A group of cement producers is tendering for arms that carry sample cups between the presses, furnaces and analysers of its works laboratories. The work is repetitive, dusty and runs day and night. Each arm is a floor-mounted six-axis robot with a two-finger gripper, ordered at 200 a year. Works electricians will maintain the arms, so a drive must be replaceable on site and its axis zeroed again with simple gauges.

The laboratory supplies compressed air at 6 bar and a separate cabinet with controller, amplifiers and 24 V supply. Its cables rise through the raised floor. Cups stand upright inside the machines, behind hatches.

The maker has machining, sheet metal, welding, painting, assembly and electrical test shops. Its suppliers cover castings, forgings, mouldings, extrusions, gears, drives, electronics, rubber, printed parts and surface treatment.

| Need | Target or limit |
|---|---|
| Reach, base axis to wrist centre | 1.85 m |
| Payload at flange, tool included | 12 kg, centred up to 100 mm beyond the flange |
| Cup with sample | 30 to 42 mm diameter, up to 2 kg |
| Access | 300 mm deep through a 300 mm square hatch |
| Axis speeds, base to tool | 175, 175, 175, 360, 360, 500°/s |
| Base rotation | 180° either way |
| Repeatability | 0.1 mm |
| Mass with floor mounting and tool | 380 kg at most |
| Floor space with plugs | 900 x 700 mm at most |
| Floor | six M20 anchors on a 300 mm circle, 19 mm below the tile tops |
| Tool flange | ISO 9409-1-40-4-M6 |
| Power loss | every axis holds; each can be released singly |
| Overrun | mechanical stops on the first three axes, ISO 10218-1 |
| Dust | IP54 |

The designer's answer:

## What full reach costs the shoulder

I number the axes J1 to J6 from the floor. The reach divides into a 150 mm shoulder offset, a 900 mm lower arm and a forearm whose wrist centre lies 795 mm out and 115 mm up: 150 + 900 + √(795² + 115²) = 1,853 mm.

Stretched out level, J2 carries this, with link masses still estimates:

- payload: 12 kg x 9.81 x 1.89 m = 222 N m
- forearm and wrist: 17 kg at 1.45 m = 242 N m
- elbow: 40 kg at 0.95 m = 373 N m
- lower arm: 42 kg at 0.4 m = 165 N m

That is about 1,000 N m. Each further 10 kg at the elbow adds 88 N m, so everything beyond J2 is aluminium where it can be. Iron stays in the base and turret.

## Where the motors and cables go

| Choice | Taken | Rejected, and why |
|---|---|---|
| J1 motor | beside the axis, through gears | On the axis it would block the 50 mm cable tube |
| J2, J3 motors | in line with their reducers | A belt stage adds nothing: 171:1 already brings the J2 motor to its speed limit |
| Lower arm | one-sided | A second cheek would have to pass outside the J2 motor, which ends 276 mm from the centre plane |
| Arm harness | outside, clamped | The in-line motors fill the J2 and J3 axes |
| J5, J6 servos | in the wrist fork | In the elbow they would save J2 only 12 N m (1.83 kg moved 0.65 m inward), but need long nested shafts through J4 |

## Torque and speed, axis by axis

J1 to J3 share one 8.2 N m motor, so 600 alike are built a year. The wrist uses bought servos.

| Axis | Drive | Rated N m | Static need N m | Motor rpm at full speed |
|---|---|---|---|---|
| J1 | gears 24:86, cycloidal 35:1 | 800 | none, vertical | 3,660 of 5,000 |
| J2 | cycloidal 171:1 | 1,100 | 1,000 | 4,990 of 5,000 |
| J3 | cycloidal 121:1 | 780 | 230 | 3,530 of 5,000 |
| J4 | 400 W, belt 24:40, strain wave 50:1 | 36 | 23 | 5,000 of 7,000 |
| J5 | 200 W, belt 1:1, strain wave 100:1 | 31 | 23 | 6,000 of 7,000 |
| J6 | 100 W, belt, mitre gears, strain wave 80:1 | 17 | 17 with 12 kg 144 mm off axis | 6,670 of 7,000 |

J2's rating is 8.2 x 171 x 0.8 = 1,120 N m, rounded down. Its 12 N m brake holds 12 x 171 = 2,050 N m.

The output bearings inside the reducers carry the links; at J5 a thin ball bearing also supports the far side of the wrist. Twelve M12 screws pass J2's torque by friction: 12 x 50 kN x 0.15 x 0.06 m = 5,400 N m, against a 2,450 N m peak. J3's twelve M10 pass 2,990 N m against 1,750. Hard washers spread the screw load on the cast arm.

## Stops that fail before the castings

A fixed J1 stop has width, so it would take away part of the full circle. A tilting lever tips aside and lets the turret go just past 180° either way. The 1,800 N m peak puts 10.4 kN on it at 173 mm radius. It is meant to bend in a full-speed overrun, and is then replaced.

J2 and J3 run onto polyurethane buffers, 60 mm across, on 30 mm steel pins. The pin bends for good at about 30³/6 x 385 MPa / 25 mm = 69 kN.

J2 has a pin for each end of its travel. A single one for both would meet the arm only 158° forward of upright, and the elbow strikes the floor at about 112°. The front buffer meets the arm at 103° and lets it reach steel at 109.3°. There an upright elbow, of 112 mm radius, is still 445 + 900 x cos 109.3° - 112 = 36 mm above the floor. A forearm that hangs lower is for the controller to keep off the floor.

## A wrist with two servos inside

The J5 and J6 belts run under opposite side covers cast from one pattern. J6's belt turns a cross shaft on the J5 axis, and mitre gears turn the drive toward the flange. Moving J5 therefore also turns J6, which the controller must subtract.

The hollow J4 reducer lets two cable sleeves through to the fork, inside an acetal liner that keeps them off the spinning input.

## Reaching a cup behind a hatch

A gripper bolted straight to the flange would put its pads only 211 mm out. A welded 25.4 mm stainless extension and an adapter bring this to 497 mm, so the wrist stays outside.

With 105 N at each jaw, the vee pads press on the cup at four places with 57 N each. At a rubber friction of 0.5 that holds 113 N, against 20 N for 2 kg. The finger loads its jaw guide with 105 N x 0.184 m = 19 N m, of 30 allowed.

## Materials and processes at 200 a year

Sand casting suits the large hollow links: patterns are affordable at this volume and cores form the rooms for drives. It asks for draft, 3 mm of stock on machined faces, and openings for core prints.

| Pieces | Material | Process |
|---|---|---|
| Base, turret | cast iron | sand cast, milled |
| Lower arm, elbow, forearm tube, fork, wrist covers, motor caps | aluminium A356 | sand cast, machined |
| Motor housings | aluminium 6063-T6 | extruded, bored |
| Motor flanges and shields, wrist body, J4 motor hanger, gripper adapter, pads | aluminium 6061-T6 | milled |
| Roll pulley, forearm hub, wrist nose | aluminium 6061-T6 | turned |
| Fingers | aluminium 7075-T6 | milled |
| J1 gears | 42CrMo4 | hobbed, hardened |
| Motor and cross shafts; stop lever | 42CrMo4 | turned, ground; milled |
| Trunnion, rotor hubs, cable tube, stop pins | C45 | turned |
| Gear spacer | C45 | sawn tube, ground |
| Tool flange, extension | stainless 304 | turned or sawn; extension welded |
| Connector box, lid, guard, steel covers, valve bracket | DC01 | laser cut, bent where needed; box welded |
| Clamps, harness guide, sync plate, wrist motor plates, retainers, shim | stainless 304 | laser cut, bent where needed |
| Floor plate; cable stay | S235 | flame cut; laser cut and bent |
| Hatch, encoder plates | aluminium 5052 | laser cut |
| Hub caps | aluminium 3003 | spun |
| Cable liners; roll liner | PA12; acetal | powder sintered; turned |
| Gaskets; pad facings | foam; NBR | laser cut |
| Measurement board | FR4 | etched, placed |

Reducers, servos, stators, brakes, encoders, bearings, belts, seals, gripper and connectors are bought.

## Cables that take the twist

Eight lines leave a box behind the base and rise through J1. The J1 and J2 motor cables first loop under the deck, so a long free length takes each half turn. Clamps at both ends keep twist off the plugs. The other six run up the outside of the arm.

The box holds coded plugs for six axes, the encoder board and its battery, and six brake release buttons. In a power cut the cabinet may have no 24 V left to free someone pinned, so a 24 V battery on the side of the box, kept charged from the cabinet, then feeds the buttons. When new, its 0.8 Ah hold a main brake, which takes 1.04 A, open for 0.8 / 1.04 = 0.77 h, or about 46 minutes. Its cells fade unseen, so once a year the electricians must switch the cabinet off and hold J1's button for ten minutes, as J1 can't fall. If the brake closes sooner, the battery is renewed. With its brake off, J2 or J3 lets the arm fall, so a notice under the buttons says to prop it first. Two air hoses and a sensor lead hang in loops beside the forearm.

## Building it and repairing it

The turret and J1 reducer are bolted to the base from below. This pedestal then goes onto the anchored 19 mm floor plate, on two dowels and three M16 screws. The connector box, J1 and J2 motors, lower arm, elbow and wrist follow, then harness and tool.

Main motors come off with four M8 screws and one plug; at J1 the guard comes off first. The J2 and J3 motors contain the brakes, so the arm must be supported before they are removed. Before the first arm ships, each of these joints needs a bolt-on brace that holds the arm wherever it has stopped. As the masses are estimates and people work beneath, it must bear twice the static need: 2,000 N m at J2 and 460 N m at J3. How it grips the castings, and how it adjusts over the 195° of J2 and the 255° of J3, has still to be worked out. Each joint has a pair of zero marks: reamed holes for gauge pins, and at J2 a pointer facing a hole.

## Check against the brief

| Target | Verdict |
|---|---|
| Reach | met, 1,853 mm |
| 12 kg payload | static torque not shown: on estimated masses J2 has about 9% left, so the links must be weighed and the sum repeated before release; cycle and tilting loads on the reducers' bearings to be worked out and tested |
| Cups, 2 kg | static grip met by calculation; the open pads' rubber strips leave 43.6 mm, so the largest cup has 0.8 mm free each side; grip in motion to be tested |
| Hatch | rigid tool met, gripper 160 mm wide; hose loops to be tested |
| Speeds | met on motor speed, at J2 by 10 rpm; torque at speed and the reducers' speed limits to be worked out; under load to be tested |
| Base rotation | met, stop just past 180° |
| Repeatability | to be tested |
| Mass | 336 kg estimated; to be weighed |
| Floor space | met with plugs, 783 x 620 mm; the cables as drawn make it 990 mm long, so the buyer must say whether they count |
| Anchors, tool flange | hole patterns met; anchor strength to be tested |
| Power loss | J1 bears no weight; J2 and J3 met by calculation, J3 with 12 x 121 = 1,450 N m against 230; wrist brakes to be tested; single release by six buttons, in a power cut from the arm's own battery, met by calculation; to be tested |
| Stops | provided on J1 to J3, with J2's forward stop 36 mm before an upright elbow meets the floor; overrun energy at J2 and J3 to be worked out; conformity to be tested |
| IP54 | not met: dust can pass the J1 tube's open grommets and the base into the connector box, whose front window needs a cable seal; the rest to be tested |
| Day and night work | not shown; life of reducers, bearings and cables to be calculated from the buyer's cycle, still to be asked for |
| On-site repair and zeroing | marks at all six joints; not met for the J2 and J3 motors, which can't be changed safely without braces; the J1 reducer needs the arm lifted off its plate; procedure to be tested |

Weak spots still open:

- J2 has little torque or speed in reserve. If the weighed links ask too much, they must be lightened or the motor enlarged.
- The J1 reducer can be reached only by lifting the arm off its plate, and those of J2 and J3 by taking off the links they carry. A safe way to sling them is needed.
- Outside hoses limit how far J4 and J6 may wind in service. The controller needs those limits.
- Dowels paired with pilots may need hand fitting in some of each lot, unless a tolerance sum finds them enough play.

The J2 and J3 motors can't yet be changed safely on site. The model still lacks the braces for these two joints.

design.py (build123d, millimetres) builds the pieces and their assembly, and ends with product, the parts list, where each made piece names the folder of its shop programs. Its other words: bodies: what moves as one, the first standing still; joins: how the copies of a body hold; joints: a tree, each at 0 in the pose drawn; stops: copies that meet at the end of a range; couples: gears, screws, belts and cables; followers: pushed along until they touch; cables: drawn only; order: each copy with the way it comes from, and how far; show: about six seconds of the product at work; stands: false if it is held, hung or bolted down; mounted: what a wall, door or bench holds; pushed: stays until it is moved on; yearly: how many are made in a year; spec: the ratings, loads, sizes and flows of such a product; drives: what moves each axis; tools: tool points with their payload. Part 1 of 5:

FILE: design.py
"""Six-axis laboratory sample handling arm: 12 kg payload, 1.85 m reach, with a long two-finger tool."""

import math
from bisect import bisect
from collections import defaultdict, namedtuple
from functools import cache
from itertools import accumulate

from build123d import *


CUT = Mode.SUBTRACT
Holes = namedtuple("Holes", "plane spots d depth kind pitch counterbore", defaults=("through", 0, None))
Metric = namedtuple("Metric", "pitch clearance head key counterbore")
METRIC = {3: Metric(0.5, 3.4, 5.5, 2.5, 6), 4: Metric(0.7, 4.5, 7, 3, 7.6), 5: Metric(0.8, 5.5, 8.5, 4, 10),
          6: Metric(1, 6.6, 10, 5, 11), 8: Metric(1.25, 9, 13, 6, 15), 10: Metric(1.5, 11, 16, 8, 18),
          12: Metric(1.75, 13.5, 18, 10, 20), 16: Metric(2, 18, 24, 14, 34)}


def level(z, x=0, y=0):
    return Plane((x, y, z), (1, 0, 0), (0, 0, 1))


def under(z, x=0, y=0):
    return Plane((x, y, z), (1, 0, 0), (0, 0, -1))


def left(y, x=0, z=0):
    return Plane((x, y, z), (1, 0, 0), (0, 1, 0))


def right(y, x=0, z=0):
    return Plane((x, y, z), (1, 0, 0), (0, -1, 0))


def fore(x, z=0, y=0):
    return Plane((x, y, z), (0, 1, 0), (1, 0, 0))


def aft(x, z=0, y=0):
    return Plane((x, y, z), (0, -1, 0), (-1, 0, 0))


def polar(radius, angle):
    return radius * math.cos(math.radians(angle)), radius * math.sin(math.radians(angle))


def ring(circle, count, start=0):
    return [polar(circle / 2, start + 360 * k / count) for k in range(count)]


def grid(xs, ys):
    return [(x, y) for x in xs for y in ys]


def clear(plane, spots, m, depth, sunk=0):
    return Holes(plane, spots, METRIC[m].clearance, depth, counterbore=sunk and (METRIC[m].counterbore, sunk))


def tapped(plane, spots, m, depth, through=False, pitch=None, counterbore=None):
    return Holes(plane, spots, m, depth, "tap" if through else "blind tap", pitch or METRIC[m].pitch, counterbore)


def clinched(plane, spots, m, depth):
    return Holes(plane, spots, CLINCH[m][0], depth)


def zero_mark(plane, d=6, depth=6):
    """One of two reamed holes, either side of a joint, whose gauge pins stand parallel and in line at the axis's zero"""
    return Holes(plane, [(0, 0)], d, depth, "blind ream")


def sealed(d, top, floor):
    """The steps of a bore with the recess of an O-ring at its mouth."""
    return [(d + 2 * O_RING_ROOM, top, top - O_RING_DEPTH), (d, top - O_RING_DEPTH, floor)]


# ---------------------------------------------------------------- sizes

LEAD_IN = 0.5
DRAFT = 2
STOCK = 3  # on cast faces that are machined
FIT = 0.04  # comes off a spigot
PRESS = 0.05  # goes on a ground shaft
DOWEL_PLAY = 0.03  # of the reamed hole that slips over a dowel
RING_GRIP, RING_PLAY = 0.02, 0.02  # of a fixed and of a floating bearing ring on its seat
TAP_RUN_OUT = 3  # pitches of core hole under a blind thread
THIN, SHEET, THICK_SHEET, HEAVY_SHEET, PLATE = 1.52, 1.9, 2.28, 3.04, 4.76
O_RING_CORD, O_RING_ROOM, O_RING_DEPTH = 2, 2.8, 1.6  # squeezed 20%, in a recess filled to 70%
CLINCH = {3: (4.2, 6.3, 1.5), 4: (5.4, 7.9, 2)}  # shank, body and height of a self-clinching nut

# Axes; J2 ends its forward travel while an upright elbow is still above the floor
SHOULDER_X, SHOULDER_Z = 150, 445
ARM_LENGTH = 900
ROLL_Z = 115
FOREARM_LENGTH = 795
FLANGE_X = 85
POSE = {"J1": -55, "J2": -38, "J3": 43.5, "J4": 0, "J5": -7, "J6": 0}
RANGES = {"J1": (-180, 180), "J2": (-95, 100), "J3": (-180, 75), "J4": (-400, 400), "J5": (-120, 120), "J6": (-400, 400)}

# Cycloidal reducers, from the output face toward the motor; screws are (circle, count, thread)
Cycloidal = namedtuple("Cycloidal", "output body flange flange_from seat length shaft case_screws output_screws ratio dowels")
J1_UNIT = Cycloidal(170, 200, 254, 55, 73, 88, 100, (230, 8, 12), (140, 9, 12), 35, ())
J2_UNIT = Cycloidal(160, 180, 222, 30, 50, 90, 44, (202, 12, 10), (120, 12, 12), 171, ((38, 0),))
J3_UNIT = Cycloidal(130, 150, 186, 34, 50, 80, 44, (169, 12, 8), (95, 12, 10), 121, ((28, 0),))
J1_INPUT_TOP, J1_INPUT_PILOT, J1_BORE = 97, 70, 63
GEAR_SCREWS = ring(85, 6)

# Strain wave reducers: hollow size 32 at J4, size 17 with an input shaft at J5 and J6
J4_FLANGE, J4_FLANGE_T, J4_BODY, J4_DEPTH, J4_OUTPUT, J4_OUTPUT_Z = 147, 11, 115, 32.5, 97, 25
J4_BORE, J4_SHAFT, J4_INPUT, J4_INPUT_Z, J4_RATIO = 36, 44, 54, -39.5, 50
J4_OUTPUT_CIRCLE, J4_PILOT_H = 72, 6
J4_CASE_SCREWS, J4_OUTPUT_SCREWS, J4_INPUT_SCREWS = ring(132, 12), ring(J4_OUTPUT_CIRCLE, 12), ring(45, 6)
J4_DOWELS, ROLL_DOWEL = ring(J4_OUTPUT_CIRCLE, 1, 75), (6, 12)
WAVE_FLANGE, WAVE_FLANGE_T, WAVE_BODY, WAVE_BOSS, WAVE_OUTPUT, WAVE_OUTPUT_Z, WAVE_RECESS = 84, 7, 64, 48, 50, 33, 20
J5_RATIO, J6_RATIO = 100, 80
WAVE_SHAFT, WAVE_SHAFT_END, WAVE_COLLAR, WAVE_COLLAR_Z, WAVE_KEY_Z = 8, -26, 11, -5, -19.5
WAVE_CASE_SCREWS, J6_OUTPUT_SCREWS = ring(74, 6, 30), ring(34, 8, 22.5)
# Eight M5 of class 10.9, drawn to 8.4 kN, press their washers on the wrist body with 154 MPa; by friction at 0.15 they pass 152 N m.
J5_OUTPUT_SCREWS, J5_DOWELS, WRIST_DOWEL = ring(30, 8, 22.5), ring(36, 2), (4, 10)

# Wrist servos, belts and pulleys
Servo = namedtuple("Servo", "square length pilot circle screw shaft shaft_length")
SERVO_400, SERVO_200, SERVO_100 = Servo(60, 125, 50, 70, 4, 14, 30), Servo(60, 101, 50, 70, 4, 11, 30), Servo(40, 100, 30, 46, 3, 8, 25)
SERVO_FLANGE, SERVO_CAP, SERVO_KEY_BACK = 7, 26, 9
Belt = namedtuple("Belt", "pitch land back tooth groove teeth driver driven centres")
J4_BELT = Belt(5, 0.57, 1.15, 2.06, 3.2, 70, 24, 40, 94.14)
J5_BELT = Belt(3, 0.38, 0.8, 1.15, 2, 113, 30, 30, 124.5)
J6_BELT = J5_BELT._replace(teeth=149, centres=178.5)
BELT_WIDTH, PULLEY_HUB, PULLEY_RIM, PULLEY_FACE = 9, 7.5, 1.2, 10.3
PULLEY_MIDDLE = PULLEY_HUB + PULLEY_RIM + PULLEY_FACE / 2
PULLEYS = {"J4 motor pulley": (J4_BELT, SERVO_400.shaft, 1), "J5 motor pulley": (J5_BELT, SERVO_200.shaft, 1),
           "J6 motor pulley": (J6_BELT, SERVO_100.shaft, 1), "Wrist pulley": (J5_BELT, WAVE_SHAFT, 2)}  # belt, bore, flanges
MITRE_TEETH, MITRE_BACK, MITRE_SCREW = 24, 27, 21  # module 1; from the apex
SHIM_T = 1  # behind each mitre gear; chosen in tenths for the backlash
Key = namedtuple("Key", "width length depth rise")
KEYS = {8: Key(3, 10, 1.8, 1.4), 11: Key(4, 10, 2.5, 1.8), 14: Key(5, 14, 3, 2.3),
        **dict.fromkeys((19, 22), Key(6, 20, 3.5, 2.8))}  # DIN 6885 A, by shaft; servos have 3 mm keys on 8

# Main motor, from its flange face toward its cap
MOTOR_FLANGE, MOTOR_SQUARE, MOTOR_CORNER = 142, 128, 23
MOTOR_PILOT, MOTOR_PILOT_H, MOTOR_SPIGOT_H, MOTOR_SEAL_Z = 100, 6, 3, 3
HOUSING_FROM, HOUSING_TO, SHIELD_TO, CAP_FLANGE_TO, CAP_TO = 16, 106, 120, 128, 216
STATOR_D, STATOR_BORE, STATOR_FROM, STATOR_TO, STATOR_LEDGE, GLUE_GAP = 115, 87, 35, 85, 110, 0.06
STATOR_SEAT = STATOR_D - 0.16  # the housing is shrunk on at 150 C, and still grips a stator that runs at 130 C
STATOR_PIN = Holes(fore(MOTOR_SQUARE / 2, (STATOR_FROM + STATOR_TO) / 2), [(0, 0)], 3.98, 8, "ream")
ROTOR_D, ROTOR_BORE, HUB_BORE, HUB_FROM = 85.8, 72, 28, 32
FRONT_BEARING, REAR_BEARING, SMALL_BEARING, SUPPORT_BEARING = (25, 52, 15), (20, 47, 14), (8, 22, 7), (60, 78, 10)
FRONT_BEARING_Z, REAR_BEARING_Z, WAVE_SPRING_ROOM = 7, 98, 2
FRONT_BOSS, REAR_BOSS, FRONT_BOSS_TO, BEARING_LEDGE = 76, 58, 22, 36
RETAINER_NIP, RETAINER_SCREWS = 0.2, ring(66, 3)  # the outer ring stands proud of its boss by the nip
MOTOR_SEAL, TUBE_SEAL, NOSE_SEAL = (25, 40, 7), (60, 80, 8), (50, 64, 5)
SHAFT_D, SHAFT_END, SHAFT_SHOULDER, BRAKE_BORE, ENCODER_BORE, ENCODER_Z = 22, -45, -6, 19, 15, 175
KEY_SEATS = [(SHAFT_D, -30), (BRAKE_BORE, 137)]
MOTOR_SHAFT = [(SHAFT_D - 0.02, SHAFT_END, SHAFT_SHOULDER), (FRONT_BEARING[0] + 0.01, SHAFT_SHOULDER, FRONT_BOSS_TO),
               (31, FRONT_BOSS_TO, HUB_FROM), (HUB_BORE + PRESS, HUB_FROM, STATOR_TO), (26, STATOR_TO, REAR_BEARING_Z),
               (REAR_BEARING[0] + 0.01, REAR_BEARING_Z, 114), (BRAKE_BORE - 0.02, 114, ENCODER_Z), (ENCODER_BORE - 0.02, ENCODER_Z, 193)]
ROTOR_HUB = [(76, HUB_FROM, STATOR_FROM), (ROTOR_BORE - GLUE_GAP, STATOR_FROM, STATOR_TO)], [(HUB_BORE, HUB_FROM, STATOR_TO)]
BRAKE_D, BRAKE_LENGTH, BRAKE_SCREWS = 103, 49.8, ring(90, 3, 60)
ENCODER_D, ENCODER_COLLAR, ENCODER_FROM, ENCODER_TO, TETHER_T = 58, 26, 10, 30, 1
ENCODER_SCREW_Z, ENCODER_FLAT, FLAT_WIDE, TETHER_CIRCLE, TETHER_TURN = 4.5, 7, 6.35, 76, 30
TETHER_SCREWS, MOTOR_EARTH_AT = ring(TETHER_CIRCLE, 2, TETHER_TURN), polar(42, -45)
# The stator's leads pass the brake through a slot in the shield and a duct in one of the cap's two ribs; the other rib carries the socket.
LEAD_X, LEAD_SLOT, DUCT_X, DUCT_HALF, CAP_RIB_X, CAP_RIB_HALF, BRAKE_LEAD_AT = 54.5, (18, 8), 59, 11, 63, 17, (47, 3)
PLUG_Z, PLUG_X, SOCKET_SQUARE, SOCKET_T, SOCKET_BACK, SOCKET_HOLE, SOCKET_SCREWS = 196, -60, 26, 3, 8, 16, ring(28, 4, 45)
HEADER_R, HEADER_TURN, HEADER_HALF, HEADER_FOOT, HEADER_H, HEADER_SCREWS = 37, 120, 13, 4, 12, grid([0], [-18, 18])
INNER_PLUG, INNER_PLUG_FROM, INNER_PLUG_TO, PLUG_GRIP = (-4.5, 4.5, -11.5, 11.5), 5, 26, 0.02
ENCODER_PLUG, ENCODER_PLUG_TURN, ENCODER_PLUG_Z, ENCODER_PLUG_IN, ENCODER_PLUG_OUT = (-5, 5, -3, 3), 65, 25, 5, 7
MOTOR_SCREWS, TIE_SCREWS, CAP_SCREWS = ring(165, 4, 45), ring(132, 4, 45), ring(132, 4, 36)
MOTOR_FLANGE_HOLES = [clear(level(HOUSING_FROM), MOTOR_SCREWS, 8, HOUSING_FROM), clear(under(0), TIE_SCREWS, 5, HOUSING_FROM, 6),
                      tapped(level(FRONT_BOSS_TO), RETAINER_SCREWS, 4, 9)]
RETAINER_HOLES = clear(level(HEAVY_SHEET), RETAINER_SCREWS, 4, HEAVY_SHEET)
MOTOR_HOUSING_HOLES = [tapped(level(HOUSING_TO), TIE_SCREWS, 5, 15), tapped(under(HOUSING_FROM), TIE_SCREWS, 5, 12)]
MOTOR_SHIELD_HOLES = [clear(level(SHIELD_TO), TIE_SCREWS, 5, 14, 6), tapped(level(SHIELD_TO), BRAKE_SCREWS, 5, 17, True),
                      tapped(level(SHIELD_TO), CAP_SCREWS, 4, 14, True)]
MOTOR_EARTH = tapped(under(HOUSING_TO - MOTOR_SPIGOT_H, *MOTOR_EARTH_AT), [(0, 0)], 4, 9)
MOTOR_CAP_HOLES = [clear(level(CAP_FLANGE_TO + 2), CAP_SCREWS, 4, 10, 2),
                   Holes(aft(PLUG_X, PLUG_Z), [(0, 0)], SOCKET_HOLE, 10), tapped(aft(PLUG_X, PLUG_Z), SOCKET_SCREWS, 3, 10, True)]
MOTOR_SHAFT_HOLES = [tapped(under(SHAFT_END), [(0, 0)], 6, 15)]
ENCODER_PLATE_HOLES = [clear(level(PLATE), BRAKE_SCREWS, 5, PLATE), tapped(level(PLATE), TETHER_SCREWS, 3, PLATE, True),
                       tapped(level(PLATE, *polar(HEADER_R, HEADER_TURN)).rotated((0, 0, HEADER_TURN)), HEADER_SCREWS, 3, PLATE, True)]

# Floor plate and base; the base's x points away from its connector box
FLOOR_PLATE_D, FLOOR_PLATE_T = 620, 19.05  # the tiles of the raised floor lie level with its top
FOOT_BOLTS, FOOT_DOWELS, FOOT_H = ring(456, 3), ring(506, 3)[1:], 42
FOOT_SLOT_TRAVEL = 2  # the first dowel stands in a hole of the base, the second in a slot that points at it
BASE_H, DECK_TOP, DECK_UNDER = 190, 120, 98
BASE_BELL = [(0, -STOCK), (208, -STOCK), (203, 98, 35), (158, 135, 25), (151, BASE_H + STOCK), (136, BASE_H + STOCK),
             (132, DECK_TOP + STOCK, 8), (0, DECK_TOP + STOCK)]
BASE_ROOM = [(0, -40), (188, -40), (190, -STOCK), (186, 76, 25), (150, DECK_UNDER, 25), (0, DECK_UNDER)]
TUNNEL_END, TUNNEL_BAND, TUNNEL_FLOOR, TUNNEL_H, BOX_HALF = -284, -257, 16, 168, 143
HARNESS = {"J1": 12, "J2": 12, "J3": 12, "J4": 10, "J5": 10, "J6": 10, "air": 8, "tool": 8}  # diameters of its cables
ARM_LANES, RELIEF_LANES = ("J5", "J6", "J4", "J3", "air", "tool"), ("J1", "J2", "J3", "J4", "J5", "J6", "tool", "air")
CABLE_SQUEEZE, LANE_WEB, CLAMP_WIDE, CLAMP_SPAN, RELIEF_SPAN, CLAMP_H, GUIDE_H = 0.4, 2, 20, 76, 104, 20, 44
LINER_WIDE, LINER_EAR, LINER_FLARE = 27, 3, 2
CLAMP_SCREWS, RELIEF_SCREWS = grid([-48, 48], [0]), grid([-62, 62], [0])
RELIEF_AT, BASE_EARTH_AT = (-216, -8), (-222, 72)  # under the service cover
SERVICE_PAD, SERVICE_WINDOW, SERVICE_Z = (-261, -183, -104, 104), (-244, -200, -82, 82), 169
SERVICE_SCREWS = grid([-251, -193], [-93, 93])
# The lever is the fuse of the J1 stop. It bears the drive's peak, 10.4 kN, with a factor of 2.7; an overrun bends its shank at 40 to 50 kN,
#   under half of what the castings bear, and 22 degrees of bend take the 1040 J of full speed. Its pin is then drawn, and the lever renewed.
STOP_LUG_X, STOP_LUG_Z, LEVER_X, LEVER_T, LEVER_PLAY = 209, 148, 162, 22, 0.6
PIVOT_Z, PIVOT_END, PIVOT_D, PIVOT_LENGTH = 118, 205, 20, 60
LEVER_TILT, LEVER_HALF, LEVER_HEEL, LEVER_TOE = 32, 12.5, 18, 55
LEVER_NECK, LEVER_FACE, LEVER_TOP = 84, 26, 112  # its head, under the turret
LEVER_POCKET, LEVER_FLOOR = (LEVER_X - LEVER_PLAY, LEVER_X + LEVER_T + LEVER_PLAY, -68, 68, 10), 22
LEVER_HOLE = Holes(level(LEVER_T), [(0, 0)], PIVOT_D + 0.1, LEVER_T)
CABLE_TUBE_SEAT, CABLE_TUBE_BORE, CABLE_TUBE_TOP, DECK_RING, DECK_RECESS = 57, 50, 266, 70, DECK_TOP - O_RING_DEPTH
CABLE_TUBE = ([(CABLE_TUBE_SEAT + 0.09, DECK_UNDER, DECK_RECESS), (TUBE_SEAL[0], DECK_RECESS, CABLE_TUBE_TOP)],
              [(CABLE_TUBE_BORE, DECK_UNDER, CABLE_TUBE_TOP)])
BASE_SEATS = [(J1_UNIT.output, DECK_TOP + STOCK, DECK_TOP), (DECK_RING + 2 * O_RING_CORD, DECK_TOP, DECK_RECESS),
              (CABLE_TUBE_SEAT, DECK_RECESS, DECK_UNDER - 1)]
FLOOR_PLATE_HOLES = [tapped(level(0), FOOT_BOLTS, 16, FLOOR_PLATE_T, True), Holes(level(0), FOOT_DOWELS, 9.97, 12, "blind ream"),
                     Holes(level(0), ring(300, 6, 30), 22, FLOOR_PLATE_T)]  # anchors under the base
BASE_HOLES = {
    "feet": clear(level(FOOT_H), FOOT_BOLTS, 16, FOOT_H, 2),
    "dowel": Holes(under(0, *FOOT_DOWELS[0]), [(0, 0)], 10 + DOWEL_PLAY, 14, "ream"),
    "output": clear(under(DECK_UNDER), ring(*J1_UNIT.output_screws[:2]), 12, DECK_TOP - DECK_UNDER, 2),
    "service": tapped(level(SERVICE_Z), SERVICE_SCREWS, 5, 10),
    "relief": tapped(level(TUNNEL_FLOOR, *RELIEF_AT).rotated((0, 0, 90)), RELIEF_SCREWS, 5, TUNNEL_FLOOR, True),
    "earth": tapped(level(TUNNEL_FLOOR, *BASE_EARTH_AT), [(0, 0)], 4, TUNNEL_FLOOR, True),
    "pivot": Holes(fore(PIVOT_END + 1, PIVOT_Z), [(0, 0)], PIVOT_D - 0.02, PIVOT_LENGTH + 2, "blind ream"),
    "zero": zero_mark(right(-153, 0, BASE_H - 9)),
    "left": tapped(left(BOX_HALF, -275, 80), grid([0], [-52, 52]), 5, 10),
    "right": tapped(right(-BOX_HALF, -275, 80), grid([0], [-52, 52]), 5, 10),
}

# Connector box and what it holds
BOX_REAR, BOX_FRONT, BOX_FLOOR, LID_Z, LID_REAR = -365, -268, 7, 170, -378
BOX_SIDE, LID_PLAY = BOX_HALF + SHEET, 0.3
FOAM_T, GASKET_GAP, GASKET_WIDE = 5, 3.4, 8  # closed-cell foam, squeezed by a third
BOX_TOP, BOX_FACE = LID_Z - GASKET_GAP, TUNNEL_END - GASKET_GAP
TOP_WINDOW, FRONT_WINDOW = (-355, -300, -134, 134), (-128, 128, 17, 152)
SOCKET_Z, POWER_Y, SIGNAL_Y, TOOL_Y, AIR_Y = 92, -72, 22, 68, 112
BUTTON_Z, BUTTON_YS, BUTTON_D, BUTTON_DEPTH = 138, range(-75, 76, 30), 12, 18
POWER_WINDOW, POWER_SCREWS = (68, 35), grid([-41.5, 41.5], [-16, 16])  # heavy-duty connector, size 10 B
BOARD_SIZE, BOARD_CORNER, BOARD_T, BOARD_AT, STANDOFF_H = (50, 120), 2, 1.6, (-327.5, 71), 10
BOARD_TOP = BOX_FLOOR - SHEET + STANDOFF_H + BOARD_T
BOARD_SCREWS = grid([-20, 20], [-55, 55])
ENCODER_SOCKETS, CABINET_SOCKET, BATTERY_SOCKET = grid([13], range(-44, 12, 11)), (-17, -16), (0, 54)
TERMINAL_AT, TERMINAL_SCREWS, TERMINAL_HALF, TERMINAL_LONG, TERMINAL_H = (-343, -60), grid([0], [-62, 62]), 10, 56, 52
HEADER_YS, HEADER_DEPTH, AXIS_PLUG, AXIS_PLUG_END = range(-45, 46, 18), 8, (-7.5, 7.5, 6, 48), 26
BRAKE_WAYS, WAY_PITCH, WAY_DEPTH = range(-35, 36, 14), 7, 3
VARISTOR_D, VARISTOR_T, VARISTOR_Z, VARISTOR_WIRE, VARISTOR_X = 9, 3.6, 6, 0.6, -7.5
BATTERY_AT, BATTERY_STUDS, LOOP_R = (-318, 80), grid([0], [-31, 31]), 15
# The release battery sits on the box's right side, the notice between the buttons and the sockets
RELEASE_AT, RELEASE_SCREWS, RELEASE_LEAD, RELEASE_LEAD_IN = (-322, 78), grid([-20, 20], [-55.5, 55.5]), (-20, 12), 6
NOTICE_Z, NOTICE_T = 122, 0.8
BOX_HOLES = {
    "left": clear(BASE_HOLES["left"].plane.offset(SHEET), BASE_HOLES["left"].spots, 5, SHEET),
    "right": clear(BASE_HOLES["right"].plane.offset(SHEET), BASE_HOLES["right"].spots, 5, SHEET),
    "lid left": clinched(left(BOX_SIDE, -326, 152), grid([-20, 20], [0]), 4, SHEET),
    "lid right": clinched(right(-BOX_SIDE, -326, 152), grid([-20, 20], [0]), 4, SHEET),
    "power": clinched(aft(BOX_REAR, SOCKET_Z, POWER_Y), POWER_SCREWS, 4, SHEET),
    "sockets": Holes(aft(BOX_REAR, SOCKET_Z), grid([-SIGNAL_Y, -TOOL_Y], [0]), 20.3, SHEET),
    "air": Holes(aft(BOX_REAR, SOCKET_Z, AIR_Y), [(0, 0)], 20.3, SHEET),
    "buttons": Holes(aft(BOX_REAR, BUTTON_Z), grid(BUTTON_YS, [0]), BUTTON_D + 0.2, SHEET),
    "earth": Holes(fore(BOX_REAR + SHEET, BUTTON_Z, -112), [(0, 0)], 4, SHEET),
    "battery": clinched(right(-BOX_SIDE, *RELEASE_AT), RELEASE_SCREWS, 4, SHEET),
    "battery lead": Holes(right(-BOX_SIDE, *RELEASE_AT), [RELEASE_LEAD], 10.3, SHEET),
}
FRAME_HOLES = {"board": clinched(level(BOX_FLOOR, *BOARD_AT), BOARD_SCREWS, 3, SHEET),
               "terminals": clinched(level(BOX_FLOOR, *TERMINAL_AT), TERMINAL_SCREWS, 4, SHEET)}
LID_HOLES = [clear(h.plane.offset(SHEET + LID_PLAY), h.spots, 4, SHEET) for h in (BOX_HOLES["lid left"], BOX_HOLES["lid right"])]
LID_EARTH, LID_BATTERY = Holes(under(LID_Z, -312, -50), [(0, 0)], 4, SHEET), Holes(under(LID_Z, *BATTERY_AT), BATTERY_STUDS, 4, SHEET)
SERVICE_COVER_HOLES = clear(level(THICK_SHEET), SERVICE_SCREWS, 5, THICK_SHEET)

# Turret; y of the faces that J2 and J3 share
OUTPUT_Y, ARM_Y, CHAMBER_Y, WEB_Y, MOTOR_Y = -86, -83, 18, 35, 60
TURRET_FOOT, TABLE_Z, TABLE_REAR, TABLE_FRONT, GEAR_ROOM_TOP = DECK_TOP + J1_UNIT.seat, 262, -183, -34, 236
SHOULDER_R, SHOULDER_FACE, PINION_ROOM, TABLE_UNDER = 128, -80, 58, 235
PEDESTAL_POCKET = [(84, 262, 10), (118, 262, 10), (124, 240, 8), (142, 244, 10), (183, 266, 10), (183, 325, 10), (150, 316, 40), (84, 334, 8)]
MODULE, PINION_TEETH, GEAR_TEETH, BACKLASH, GEAR_WIDTH, PINION_WIDTH = 2, 24, 86, 0.12, 16, 18
J1_MOTOR_X = -MODULE * (PINION_TEETH + GEAR_TEETH) / 2
PINION_LENGTH = SHAFT_SHOULDER - SHAFT_END + 1
PINION = [(MODULE * (PINION_TEETH + 2), 0, PINION_WIDTH), (38, PINION_WIDTH, PINION_LENGTH)], [(SHAFT_D, 0, PINION_LENGTH)]
CENTRE_GEAR = [(MODULE * (GEAR_TEETH + 2), 0, GEAR_WIDTH)], [(J1_INPUT_PILOT, 0, GEAR_WIDTH)]
CENTRE_GEAR_HOLES = clear(level(GEAR_WIDTH), GEAR_SCREWS, 6, GEAR_WIDTH, 7)
# The stops of J2 and J3: a flat land of the lower arm meets the whole length of the buffer, and squeezes it 12 mm before it reaches steel.
#   The pin slips into its seat and screws into the floor of it; it bends at 69 kN, well before its boss gives
BUFFER_D, BUFFER_H, STOP_D, STOP_DEPTH, STOP_BOSS = 60, 50, 30, 70, 35
STOP_THREAD, STOP_STUD, STOP_RELIEF, STOP_HEAD, STOP_HEAD_H, STOP_FLATS = 16, 20, (13, 4.15), 36, 5, 32
STOP_PIN = [(STOP_THREAD, -STOP_DEPTH - STOP_STUD, -STOP_DEPTH), (STOP_D - FIT, -STOP_DEPTH, BUFFER_H), (STOP_HEAD, BUFFER_H, BUFFER_H + STOP_HEAD_H)]
STOP_SEAT = [(STOP_D, 0, -STOP_DEPTH)]
J2_BUFFER, J2_FRONT_BUFFER = (tuple(a + b for a, b in zip((SHOULDER_X, SHOULDER_Z), polar(162, angle))) for angle in (-120, -65))
STOP_RIB, STOP_RIB_HALF, DAMPER_T, DAMPER_SOLE, DAMPER_LENGTH, DAMPER_H = (-183, -130, 196, 242), 18, 10, 4, 24, 36
FITTING_X, FITTING_Z = 263, 314
GUIDE_X, GUIDE_Y, GUIDE_PAD_Y, GUIDE_Z = -15, -118, -104, 258
ARCH_R = 44  # of the harness between the J1 tube and the guide
# A stay on the left pad holds a clamp over the J1 tube, for the cables of the turret's own two motors
STAY_X, STAY_Y, STAY_Z, STAY_HALF, STAY_SPAN, STAY_LANES = -2, 24, 344, 35, 34, ("J1", "J2")
STAY_TOE, STAY_HEEL, STAY_KNEE = 132, 110, 322
STAY_SCREWS, STAY_CLAMP_SCREWS = grid([STAY_X - 22, STAY_X + 22], [122]), grid([-27, 27], [0])
SYNC_PAD_Z, SYNC_SCREWS = 580, grid([-22, 22], [-56])
GUARD_HALF, GUARD_FOOT, GUARD_TOP, GUARD_FRONT = 78, 241, 570, -58
GUARD_HEEL, GUARD_TOE = -86, 103  # of its two side feet
# At J2 and J3 the motor's pilot goes right through the web, so that it is bored from the reducer's seat, on one line with it.
MOTOR_SEATS = sealed(MOTOR_PILOT, 0, WEB_Y - MOTOR_Y - 2)
PILOT_CORE = 54  # the pilot is cored small, which leaves a land for the riser
TURRET_SEATS = {
    "under": (under(0), [*sealed(J1_UNIT.body, -TURRET_FOOT, -GEAR_ROOM_TOP), (TUBE_SEAL[1], -GEAR_ROOM_TOP, -GEAR_ROOM_TOP - TUBE_SEAL[2]),
                         (J1_BORE + 3, -GEAR_ROOM_TOP - TUBE_SEAL[2], -270)]),
    "top": (level(TABLE_Z, J1_MOTOR_X), sealed(MOTOR_PILOT, 0, -MOTOR_PILOT_H - 1) + [(PINION_ROOM, -MOTOR_PILOT_H - 1, -57)]),
    "right": (right(0, SHOULDER_X, SHOULDER_Z), [(J2_UNIT.flange + 4, -SHOULDER_FACE, -OUTPUT_Y - J2_UNIT.seat),
                                                 *sealed(J2_UNIT.body, -OUTPUT_Y - J2_UNIT.seat, -CHAMBER_Y)]),
    "left": (left(MOTOR_Y, SHOULDER_X, SHOULDER_Z), MOTOR_SEATS),
    "stop": (right(SHOULDER_FACE, *J2_BUFFER), STOP_SEAT),
    "front stop": (right(SHOULDER_FACE, *J2_FRONT_BUFFER), STOP_SEAT),
}


def grease_port(radius, angle, x=0, z=0):
    u, v = polar(1, angle)
    return Plane((x + radius * u, CHAMBER_Y - 7, z + radius * v), (0, 1, 0), (u, 0, v))


def stop_thread(seats, name="stop"):
    return tapped(seats[name][0].offset(-STOP_DEPTH), [(0, 0)], STOP_THREAD, STOP_STUD + 3)


def radial(radius, angle, z):
    return Plane((*polar(radius, angle), z), (0, 0, 1), (*polar(1, angle), 0))


TURRET_DRAIN, DRAIN_DEPTH, PORT_DEPTH = radial(152, 8, 213), 55, 42  # the drain of the J1 gear room
TURRET_PORTS = [level(263, -42, -84), level(260, 48, 80), *[grease_port(SHOULDER_R, a, SHOULDER_X, SHOULDER_Z) for a in (35, 150)]]
TURRET_HOLES = {
    "J1 case": tapped(under(TURRET_FOOT), ring(*J1_UNIT.case_screws[:2], 22.5), 12, 20),
    "J1 motor": tapped(level(TABLE_Z, J1_MOTOR_X), MOTOR_SCREWS, 8, 16),
    "J2 case": tapped(right(OUTPUT_Y + J2_UNIT.seat, SHOULDER_X, SHOULDER_Z), ring(*J2_UNIT.case_screws[:2], 15), 10, 17),
    "J2 motor": tapped(left(MOTOR_Y, SHOULDER_X, SHOULDER_Z), MOTOR_SCREWS, 8, 16),
    "zero": zero_mark(right(-147, 0, TURRET_FOOT + 8), depth=7),
    "fitting": tapped(fore(FITTING_X, FITTING_Z, -25), [(0, 0)], 10, 14),
    "rim": tapped(radial(160, -77, 240), [(0, 0)], 6, 14),  # for a cable tie
    "guard": tapped(aft(TABLE_REAR, 250), grid([-36, 0, 36], [0]), 6, 12),
    "guard feet": tapped(level(TABLE_Z), grid([(GUARD_HEEL + GUARD_FRONT) / 2], [-93, 93]), 6, 13),
    "guide": tapped(level(GUIDE_Z, GUIDE_X, GUIDE_Y), CLAMP_SCREWS, 5, 10),
    "stay": tapped(level(GUIDE_Z), STAY_SCREWS, 6, 14),
    "stop": stop_thread(TURRET_SEATS),
    "front stop": stop_thread(TURRET_SEATS, "front stop"),
    "sync": tapped(level(SYNC_PAD_Z, SHOULDER_X), SYNC_SCREWS, 6, 9),
    "upright": Holes(level(TABLE_Z), [polar(151.5, a) for a in (55, 130, 230)], 5.5, 70),  # M5 to the fixture
}
GUARD_HOLES = [clear(h.plane.offset(THICK_SHEET), h.spots, 6, THICK_SHEET) for h in (TURRET_HOLES["guard"], TURRET_HOLES["guard feet"])]
SYNC_PLATE_HOLES = clear(level(PLATE), SYNC_SCREWS, 6, PLATE)
STAY_HOLES = [clear(level(GUIDE_Z + PLATE), STAY_SCREWS, 6, PLATE), tapped(right(STAY_Y, STAY_X, STAY_Z), STAY_CLAMP_SCREWS, 5, PLATE, True)]
TURRET_CLAMP_HOLES = clear(level(THICK_SHEET), STAY_CLAMP_SCREWS, 5, THICK_SHEET)

# Lower arm: x from J2 to J3, z outward from the hubs' inner faces
ARM_PARTING, ARM_HUB_H, ARM_WEB, ARM_WALL = 58, 90, 32, 11
ARM_ROWS = [(20, -110, 110, -48, 20, 4), (95, -97, 97, -48, 29, 4), (170, -86, 86, -46, 64, 4), (260, -81, 84, -40, 76, 4),
            (480, -73, 82, -36, 78, 4), (700, -68, 78, -40, 74, 4), (780, -70, 77, -46, 60, 4), (835, -77, 80, -48, 28, 3.6),
            (885, -84, 84, -48, 20, 3.6)]
# Flat lands on both flanks strike the buffers: x at the hub, at their end and where they run out, and y of each flank
ARM_LANDS, ARM_LAND_Z = [(50, 126, 206, -98, 98), (866, 782, 702, -76, 81)], 3
ARM_WINDOWS, ARM_WINDOW_D = {260: 16.5, 470: 21, 680: 17.5}, 56  # x and z of the bunged core prints on the inner face
Hub = namedtuple("Hub", "x radius recess cap dome dome_h cap_screws unit")
HUBS = Hub(0, 118, 78, 196, 158, 25, ring(181, 6, 30), J2_UNIT), Hub(ARM_LENGTH, 94, 64, 152, 116, 20, ring(139, 4, 45), J3_UNIT)
CLAMP_XS, CLAMP_Z = (172, 782), 138
TIE_BOSSES, FITTING_PAD = [(430, -46), (665, -36)], (240, 305, -86, -72)
# Screws of class 10.9, drawn to 50 kN (M12) and 35 kN (M10), press their washers on the casting with 160 MPa;
#   by friction at 0.15 the hubs then pass 5400 N m at J2 and 2990 N m at J3.
WASHERS = {5: (5.3, 10, 1), 10: (10.5, 20, 2), 12: (13, 24, 2.5)}  # ISO 7089, 300 HV
ARM_OUTPUT_HOLES = [clear(level(ARM_WEB, h.x), ring(circle, count), m, ARM_WEB)._replace(counterbore=(WASHERS[m][1] + 1, 7))
                    for h in HUBS for circle, count, m in [h.unit.output_screws]]
ARM_DOWEL_HOLES = [Holes(under(ARM_Y - OUTPUT_Y, h.x), h.unit.dowels, 10 + DOWEL_PLAY, 14, "ream") for h in HUBS]
ARM_TIE_HOLES = tapped(level(CLAMP_Z), TIE_BOSSES, 5, 12)
ARM_FITTING_HOLES = tapped(right(FITTING_PAD[2], sum(FITTING_PAD[:2]) / 2, ARM_PARTING), grid([-20, 20], [0]), 6, 9)
ARM_ZEROS = [zero_mark(under(ARM_LAND_Z, SYNC_PAD_Z + PLATE / 2 - SHOULDER_Z)), zero_mark(left(HUBS[1].radius - 1, ARM_LENGTH, 9))]
ARM_CAP_HOLES = [tapped(level(ARM_HUB_H, h.x), h.cap_screws, 4, 10) for h in HUBS]
ARM_CLAMP_HOLES = [tapped(level(CLAMP_Z, x).rotated((0, 0, -90)), CLAMP_SCREWS, 5, 10) for x in CLAMP_XS]
CLAMP_HOLES, RELIEF_HOLES = (clear(level(THICK_SHEET), spots, 5, THICK_SHEET) for spots in (CLAMP_SCREWS, RELIEF_SCREWS))

# Elbow housing: origin on J3, x along the forearm
ELBOW_R, ELBOW_HALF, ELBOW_FACE, ELBOW_WALL, SHROUD_Y = 112, 72, 76, 9, 122
ELBOW_REAR, ELBOW_FRONT, ELBOW_TOP, BARREL_R, BARREL_END, J4_SEAT_X = -145, 226, 258, 88, 275, 252
ELBOW_CAST_FACE = BARREL_R + 1  # the casting stands on its right bosses for the first cut
ELBOW_SIDE = [(ELBOW_REAR - 5, 104, 16), (-60, -20), (60, -50), (140, 42, 50), (ELBOW_FRONT, 48, 22), (ELBOW_FRONT, ELBOW_TOP, 22),
              (ELBOW_REAR - 5, ELBOW_TOP, 16)]
ELBOW_ROOM = [(-134, 106, 12), (-98, 56, 9), (-45, 108, 40), (45, 108, 40), (100, 52, 30), (110, 22, 9), (140, 62, 20), (216, 62, 12), (216, 249, 14), (-134, 249, 12)]
HATCH, HATCH_WINDOW, HATCH_Z, HATCH_T = (24, 222, -56, 56), (38, 212, -41, 41), 260, 6.35
BELT_WINDOW, BELT_COVER = (195, 215, -38, 38), (189.5, *HATCH[1:])  # over the J4 belt
HATCH_SCREWS, BELT_COVER_SCREWS = grid([34, 105, 176], [-49, 49]), grid([206], [-49, 49])
REAR_COVER_Z, REAR_SCREWS = 182, grid([-51, 51], [-48, 0, 48])
J3_STOP_ANGLE = 36
J3_BUFFER, BUSH_AT, BUSH_D, ELBOW_CLIP = polar(142, J3_STOP_ANGLE), (173, 104), 42, (196, 64)
BUSH_WAYS, LEFT_LANES = dict(zip(ARM_LANES, ring(25, 6))), ("J3", "air", "tool")
ELBOW_RIB = [(-122, 84, 3), (92, 125, 3), (92, 133, 3), (-122, 92, 3)]
ELBOW_PAD = (154, 174, 200, 244)
BRACKET_SCREWS = [(-104, 140), (-104, 228), (66, 196)]
RIGHT_BOSSES = [(BUSH_AT, 27), (J3_BUFFER, STOP_BOSS), (polar(ELBOW_R, J3_STOP_ANGLE), 22), *[(spot, 9) for spot in BRACKET_SCREWS]]
BRACKET_SIDE = [(-118, 125, 10), (-10, 118, 30), (85, 160, 10), (85, 232, 20), (12, 334), (12, 350), (-160, 350), (-160, 334), (-122, 240, 40)]
SHELF_Z, SHELF_END = 345, 58
VALVE_AT, VALVE_SCREWS, JUNCTION_AT, JUNCTION_SCREWS = (-32, -4), grid([-9, 9], [6]), (-112, -4), grid([0], [-36, 36])
J4_BELT_X, J4_MOTOR_X, J4_MOTOR_Z, HANGER_T = 205, 180, ROLL_Z + J4_BELT.centres, 9.5
HANGER_HALF, HANGER_TOP = 33, HATCH_Z - J4_MOTOR_Z - THIN
COUPLING_Y, COUPLING_IN, COUPLING_HALF, COUPLING_SCREWS = 18, 19, 35, grid([0], [-7, 7])  # of the wrist cables
ELBOW_SEATS = {
    "right": (right(0), [(J3_UNIT.flange + 4, ELBOW_FACE, -OUTPUT_Y - J3_UNIT.seat),
                         *sealed(J3_UNIT.body, -OUTPUT_Y - J3_UNIT.seat, -CHAMBER_Y)]),
    "left": (left(MOTOR_Y), MOTOR_SEATS),
    "front": (fore(0, ROLL_Z), [(J4_FLANGE + 3, BARREL_END, J4_SEAT_X), (J4_BODY, J4_SEAT_X, 212)]),
    "right bush": (right(0, *BUSH_AT), [(BUSH_D, ELBOW_FACE, ELBOW_HALF - ELBOW_WALL - 1)]),
    "left bush": (left(0, *BUSH_AT), [(BUSH_D, ELBOW_FACE, ELBOW_HALF - ELBOW_WALL - 1)]),
    "stop": (right(-ELBOW_FACE, *J3_BUFFER), STOP_SEAT),
}
ELBOW_PORTS = [grease_port(ELBOW_R, a) for a in (215, 285)]
ELBOW_HOLES = {
    "J3 case": tapped(right(OUTPUT_Y + J3_UNIT.seat), ring(*J3_UNIT.case_screws[:2], 15), 8, 16),
    "J3 motor": tapped(left(MOTOR_Y), MOTOR_SCREWS, 8, 16),
    "J4 case": tapped(fore(J4_SEAT_X, ROLL_Z), J4_CASE_SCREWS, 5, 11),
    "J3 zero": zero_mark(aft(1 - ELBOW_R, 0, 9 - ELBOW_FACE), depth=7),
    "J4 zero": zero_mark(right(-BARREL_R, BARREL_END - 10, ROLL_Z)),
    "bracket": tapped(right(-ELBOW_FACE), BRACKET_SCREWS, 6, 14, True),
    "stop": stop_thread(ELBOW_SEATS),
    "clip": tapped(left(ELBOW_FACE, *ELBOW_CLIP), [(0, 0)], 4, 9),
    "hatch": tapped(level(HATCH_Z), HATCH_SCREWS + BELT_COVER_SCREWS, 5, 16, True),
    "rear": tapped(aft(ELBOW_REAR, REAR_COVER_Z), REAR_SCREWS, 5, 14, True),
}
HANGER_HOLES = tapped(left(HANGER_TOP, 0, HANGER_T / 2), grid([-22, 0, 22], [0]), 4, 14)
BELT_COVER_HOLES = clear(level(THICK_SHEET), BELT_COVER_SCREWS, 5, THICK_SHEET)
HATCH_HOLES = [clear(level(HATCH_T), HATCH_SCREWS, 5, HATCH_T),
               clear(level(HATCH_T, J4_MOTOR_X + HANGER_T / 2), [(0, u) for u, _ in HANGER_HOLES.spots], 4, HATCH_T),
               clear(level(HATCH_T), BELT_COVER_SCREWS, 5, HATCH_T)]
REAR_COVER_HOLES = [clear(level(THICK_SHEET), REAR_SCREWS, 5, THICK_SHEET), clear(level(THICK_SHEET), COUPLING_SCREWS, 4, THICK_SHEET)]
BRACKET_HOLES = [clear(right(-ELBOW_FACE - HEAVY_SHEET), BRACKET_SCREWS, 6, HEAVY_SHEET),
                 clinched(level(SHELF_Z, *VALVE_AT), VALVE_SCREWS, 4, HEAVY_SHEET),
                 clinched(level(SHELF_Z, *JUNCTION_AT), JUNCTION_SCREWS, 4, HEAVY_SHEET)]
TENSION = 3  # travel of a motor in its slots
ROLL_PULLEY_D = round(J4_BELT.driven * J4_BELT.pitch / math.pi - 2 * J4_BELT.land, 2)
ROLL_PULLEY = [(68, -3, 2), (ROLL_PULLEY_D, 2, 13)], [(J4_INPUT, -3, 0), (J4_BORE - 1, 0, 13)]
ROLL_PULLEY_HOLES = clear(level(13), J4_INPUT_SCREWS, 4, 13, 5)

# Forearm: hub and tube along their own z from the rear
ROOT_D, HUB_T, ROOT_T, ROOT_PILOT, NECK_PILOT, NECK_T, TUBE_LENGTH = 168, 14, 14, 96, 44, 14, 240
ROOT_SCREWS, NECK_SCREWS, NECK_LAND = ring(148, 8, 22.5), ring(59, 8, 22.5), 72
LINER_D, LINER_SCREWS = 34, ring(47, 3, 15)
HUB_COLLAR, HUB_RECESS = 112, 5  # centres the forearm on the output of J4
FOREARM_HUB = ([(HUB_COLLAR, -HUB_RECESS, -1), (ROOT_D, -1, HUB_T), (ROOT_PILOT - FIT, HUB_T, HUB_T + 4)],
               [(J4_OUTPUT, -HUB_RECESS, 0), (J4_SHAFT + 4, 0, 2), (LINER_D, 2, HUB_T + 4)])
FOREARM_HUB_HOLES = [clear(level(HUB_T + 4), J4_OUTPUT_SCREWS, 5, HUB_T + 4, 5), tapped(level(HUB_T), ROOT_SCREWS, 6, HUB_T + 1, True),
                     tapped(level(HUB_T + 4), LINER_SCREWS, 4, 9)]
FOREARM_DOWEL_HOLE = Holes(level(HUB_T + 4), J4_DOWELS, ROLL_DOWEL[0] + DOWEL_PLAY, HUB_T + 4, "ream")
FOREARM_ZERO = zero_mark(aft(-ROOT_D / 2, HUB_T / 2))
ROLL_LINER = [(LINER_D - 1, -84, 2), (LINER_D - 0.15, 2, HUB_T + 4), (58, HUB_T + 4, HUB_T + 8)], [(27, -84, HUB_T + 8)]
ROLL_LINER_HOLES = clear(level(HUB_T + 8), LINER_SCREWS, 4, 4)
TUBE_SKIN = [(66.5, 4), (50, 84, 400), (45, 205, 300), (46, TUBE_LENGTH + 4)]
TUBE_ROOM = [(45, 20), (43, 84, 300), (38, 205, 200), (37.5, TUBE_LENGTH - NECK_T - 2, 3)]
FOREARM_TUBE_HOLES = [clear(level(ROOT_T), ROOT_SCREWS, 6, ROOT_T, 5), clear(under(TUBE_LENGTH - NECK_T), NECK_SCREWS, 6, NECK_T)]

# Wrist fork: origin at the wrist centre
FORK_REAR = J4_SEAT_X + J4_OUTPUT_Z + HUB_T + TUBE_LENGTH - FOREARM_LENGTH
FORK_ROWS = [(-270, -45, 45, -45, 45, 2), (-255, -48, 48, -52, 52, 2.2), (-228, -59, 59, -76, 76, 3.6), (-200, -64, 64, -90, 90, 5),
             (-120, -67, 67, -90, 90, 5), (-5, -62, 62, -90, 90, 5)]

FORK_R, FORK_HALF, FORK_GAP, FORK_THROAT, FORK_LEDGE, BELT_Y = 64, 66, 47, -82, 52, 72
FORK_POCKET, FORK_WINDOW, FORK_BORE = (-204, -88, -46, 46, 7), (-201, -92, -32, 32, 7), 32
SUPPORT_Y, NECK_SPIGOT, WRIST_LEAD_D, WRIST_LEAD_Z = 49, 3, 8, 5
J5_PLATE_SCREWS, J6_PLATE_SCREWS, MOTOR_PLATE_HALF = grid([-20, 20], [-38, 38]), grid([-9, 9], [-38, 38]), 44.5
COVER_SCREWS = [*grid([-180, -110, -40], [-51.5, 51.5]), polar(51.5, 50), polar(51.5, -50)]
COVER_HALF, COVER_REAR, COVER_T = 57, -214, 7
FORK_SEATS = {
    "right": (right(0), [(WAVE_FLANGE + 3, FORK_HALF, FORK_LEDGE), (WAVE_BODY, FORK_LEDGE, FORK_GAP - 1)]),
    "left": (left(0), [(SUPPORT_BEARING[1] + RING_PLAY, FORK_HALF, FORK_GAP - 1)]),  # no shoulder: the reducer locates the wrist
}
FORK_HOLES = {
    "neck": tapped(aft(FORK_REAR), NECK_SCREWS, 6, 13),
    "J5 case": tapped(right(-FORK_LEDGE), WAVE_CASE_SCREWS, 4, FORK_LEDGE - FORK_GAP, True),
    "J5 plate": tapped(right(-FORK_LEDGE, -J5_BELT.centres), J5_PLATE_SCREWS, 4, 9, True),
    "J6 plate": tapped(left(FORK_LEDGE, -J6_BELT.centres), J6_PLATE_SCREWS, 4, 9, True),
    "right cover": tapped(right(-FORK_HALF), COVER_SCREWS, 4, 9),
    "left cover": tapped(left(FORK_HALF), COVER_SCREWS, 4, 9),
    "zero": zero_mark(level(FORK_R - 1, 0, -FORK_LEDGE), 3, 7),
}
COVER_CLIP, COVER_CLIP_Z = (-76, 38), 14
COVER_HOLES = [clear(level(COVER_T), COVER_SCREWS, 4, COVER_T, 3), tapped(level(COVER_CLIP_Z), [COVER_CLIP], 4, 9)]

# Wrist body, trunnion and flange
BODY_R, BODY_HALF, BODY_FRONT, BODY_BORE, BODY_WEB_Y = 46, 45, 40, 41, -20
J5_UNIT_Y = -FORK_LEDGE - WAVE_FLANGE_T
J5_OUTPUT_Y = J5_UNIT_Y + WAVE_OUTPUT_Z
TRUNNION_SCREWS, TRUNNION_FROM, TRUNNION_TO = ring(49, 6), MITRE_BACK + SHIM_T, 62
BODY_SEATS = {
    "right": (right(0), [(WAVE_BODY + 2, BODY_HALF, 2 - J5_OUTPUT_Y), (WAVE_OUTPUT, 2 - J5_OUTPUT_Y, -J5_OUTPUT_Y)]),
    "left": (left(0), [(BODY_BORE, BODY_HALF, BODY_WEB_Y)]),
    "front": (fore(0), [(WAVE_BOSS, BODY_FRONT, BODY_FRONT - 4.5), (28, BODY_FRONT - 4.5, 12)]),
}
BODY_HOLES = {
    "output": clear(left(BODY_WEB_Y), J5_OUTPUT_SCREWS, 5, BODY_WEB_Y - J5_OUTPUT_Y),
    "dowels": Holes(right(J5_OUTPUT_Y), J5_DOWELS, WRIST_DOWEL[0] + DOWEL_PLAY, BODY_WEB_Y - J5_OUTPUT_Y, "ream"),
    "trunnion": tapped(left(BODY_HALF), TRUNNION_SCREWS, 4, 9),
    "J6 case": tapped(fore(BODY_FRONT), WAVE_CASE_SCREWS, 4, 7),
    "zero": zero_mark(level(BODY_R, 0, 5 - BODY_HALF), 3),
}
SUPPORT_TO, CROSS_SEAT = SUPPORT_Y + SUPPORT_BEARING[2], SMALL_BEARING[1] - RING_GRIP / 2
TRUNNION = ([(BODY_BORE - FIT, TRUNNION_FROM, BODY_HALF), (SUPPORT_BEARING[0] + RING_GRIP, BODY_HALF, SUPPORT_TO), (65, SUPPORT_TO, TRUNNION_TO)],
            [(CROSS_SEAT, TRUNNION_FROM, TRUNNION_FROM + 7), (18, TRUNNION_FROM + 7, TRUNNION_TO - 7), (CROSS_SEAT, TRUNNION_TO - 7, TRUNNION_TO)])
TRUNNION_HOLES = clear(level(TRUNNION_TO), TRUNNION_SCREWS, 4, TRUNNION_TO - BODY_HALF, 4.5)
CROSS_SHAFT = [(7.98, 11, MITRE_BACK), (SMALL_BEARING[0] + 0.005, TRUNNION_FROM, TRUNNION_TO), (11, TRUNNION_TO, 65), (7.98, 65, 85)]
CROSS_KEYS = [(WAVE_SHAFT, 19), (WAVE_SHAFT, 76)]
GEAR_SPACER = tuple([(d, MITRE_BACK + SHIM_T, BODY_FRONT + WAVE_COLLAR_Z)] for d in (12.7, WAVE_SHAFT + 0.3))
NOSE_LIP = 38
NOSE = [(42.3, 0.5), (44, 0.5), (44, 26), (38, 33), (36, 40), (27, 40), (27, NOSE_LIP), (WAVE_BODY / 2, NOSE_LIP),
        (WAVE_BODY / 2, WAVE_FLANGE_T + LEAD_IN), (WAVE_BODY / 2 + LEAD_IN, WAVE_FLANGE_T), (42.3, WAVE_FLANGE_T)]
NOSE_HOLES = clear(level(40), WAVE_CASE_SCREWS, 4, 40 - WAVE_FLANGE_T, 21)
NOSE_ZERO = zero_mark(aft(-38, 36), 3, 3.5)
FLANGE_T = FLANGE_X - BODY_FRONT - WAVE_OUTPUT_Z
ISO_SCREWS, ISO_DOWEL, ISO_RECESS = ring(40, 4, 45), [(0, 20)], 25  # ISO 9409-1-40-4-M6
TOOL_FLANGE = [(WAVE_RECESS - FIT, -2.5, 0), (50, 0, FLANGE_T)], [(12, -2.5, FLANGE_T - 6), (ISO_RECESS, FLANGE_T - 6, FLANGE_T)]
TOOL_FLANGE_HOLES = [clear(level(FLANGE_T), J6_OUTPUT_SCREWS, 3, FLANGE_T, 6), tapped(level(FLANGE_T), ISO_SCREWS, 6, FLANGE_T, True),
                     Holes(level(FLANGE_T), ISO_DOWEL, 6, 7, "ream")]
FLANGE_ZERO = zero_mark(aft(-25, FLANGE_T - 3), 3, 4)

# Tool: along its own z from the flange face
EXTENSION_D, EXTENSION_WALL, TOOL_DISC_T, WELD_Z, ADAPTER_Z, ADAPTER_LENGTH = 25.4, 3, 9, 21, 240, 46
# Each disc has a welding neck that lifts the seam clear of the screw heads, and a spigot that lines the tube up
WELD_NECK = [(EXTENSION_D + 3, TOOL_DISC_T), (EXTENSION_D, TOOL_DISC_T + 3, WELD_Z), (EXTENSION_D - 2 * EXTENSION_WALL - 0.3, WELD_Z, WELD_Z + 12)]
TOOL_ROOT = [(ISO_RECESS - FIT, -4, 0), (72, 0, TOOL_DISC_T), *WELD_NECK], [(12, -4, WELD_NECK[-1][2])]
TOOL_END = [(62, 0, TOOL_DISC_T), *WELD_NECK], [(12, 0, WELD_NECK[-1][2])]
ADAPTER_SCREWS, GRIPPER_SCREWS = ring(46, 4), grid([-20, 20], [-17, 17])
TOOL_ROOT_HOLES = [clear(level(TOOL_DISC_T), ISO_SCREWS, 6, TOOL_DISC_T), Holes(level(TOOL_DISC_T), ISO_DOWEL, 5.98, TOOL_DISC_T, "ream")]
TOOL_END_HOLES = [tapped(under(0), ADAPTER_SCREWS, 5, TOOL_DISC_T, True), Holes(under(0), ISO_SCREWS, 9, TOOL_DISC_T)]  # the latter pass a driver
ADAPTER_HOLES = [clear(level(ADAPTER_LENGTH), ADAPTER_SCREWS, 5, ADAPTER_LENGTH, 14), tapped(level(ADAPTER_LENGTH), GRIPPER_SCREWS, 5, 12)]
ADAPTER_SPIGOT = 12 - FIT, 3
GRIPPER_HALF, GRIPPER_T, JAW_TOP, JAW_HEEL, JAW_FROM, JAW_TO, JAW_STROKE = 80, 38, 46, 17, 32, 77, 15
FINGER_X, FINGER_LENGTH, FINGER_H, FINGER_T, FINGER_SCREWS = 34, 192, 28, 8, grid([58, 71], [0])
PAD_Z, PAD_LENGTH, PAD_T, PAD_SCREWS = 165, 54, 12, grid([-20, 20], [0])
FINGER_HOLES = [clear(level(FINGER_T), FINGER_SCREWS, 4, FINGER_T),
                clear(Plane((FINGER_X + FINGER_T, 0, PAD_Z), (0, 0, 1), (1, 0, 0)), PAD_SCREWS, 4, FINGER_T)]
PAD_HOLES = tapped(level(0), PAD_SCREWS, 4, PAD_T, True)
VEE_HALF, VEE_DEPTH, FACING_T, FACING_FROM, FACING_TO = 15, 6, 1.5, 5, 13  # a rubber strip on each flank
CLIP_BORE, CLIP_REACH = 24, 22


# ---------------------------------------------------------------- modelling aids


def outline(points, plane=Plane.XY):
    """A face through corners (x, y) or (x, y, corner radius)."""
    face = Face(Wire.make_polygon([p[:2] for p in points]))
    for x, y, radius in (p for p in points if len(p) > 2):
        face = face.fillet_2d(radius, [face.vertices().sort_by_distance((x, y, 0))[0]])
    return plane * face


def oblong(x0, x1, y0, y1, radius=None):
    return [(x, y, radius) if radius else (x, y) for x, y in ((x0, y0), (x1, y0), (x1, y1), (x0, y1))]


def both_sides(half):
    """Corners of an outline that is symmetric about X, from those of its upper half."""
    return half + [(p[0], -p[1], *p[2:]) for p in half[::-1] if p[1]]


def octagon(across, corner):
    a, b = across / 2, across / 2 - corner
    return both_sides([(a, b), (b, a), (-b, a), (-a, b)])


def turned(profile, plane=Plane.XY, mode=Mode.ADD):
    """Revolves corners (radius, height) about the plane's normal."""
    revolve(plane.location * outline(profile, Plane.XZ), Axis(plane.origin, plane.z_dir), mode=mode)


def stepped(outside, inside=(), edge=LEAD_IN):
    """The profile of a turned piece from its steps (diameter, from, to), with a lead-in on each outer corner."""
    wall = [(d / 2, z) for d, *ends in outside for z in ends]
    wall += [(d / 2, z) for d, *ends in inside for z in ends][::-1] or [(0, wall[-1][1]), (0, wall[0][1])]
    profile = []
    for before, here, after in zip(wall[-1:] + wall, wall, wall[1:] + wall[:1]):
        a, b = Vector(here) - Vector(before), Vector(after) - Vector(here)
        if edge and here[0] and a.cross(b).Z > 0 and min(a.length, b.length) > 1.9 * edge:
            profile += [tuple(Vector(here) + way.normalized() * edge)[:2] for way in (-a, b)]
        else:
            profile.append(here)
    return profile


def disc(d, z0, z1, plane=Plane.XY, mode=Mode.ADD, spots=((0, 0),)):
    with Locations(*[plane.location * Pos(x, y, (z0 + z1) / 2) for x, y in spots]):
        Cylinder(d / 2, abs(z1 - z0), mode=mode)


def mouths(steps):
    """The steps of a bore that get a lead-in: the first, and those behind a wide ledge."""
    return steps[:1] + [step for (d, top, floor), step in zip(steps, steps[1:]) if d - step[0] > 2 * min(top - floor + LEAD_IN, 6.5)]
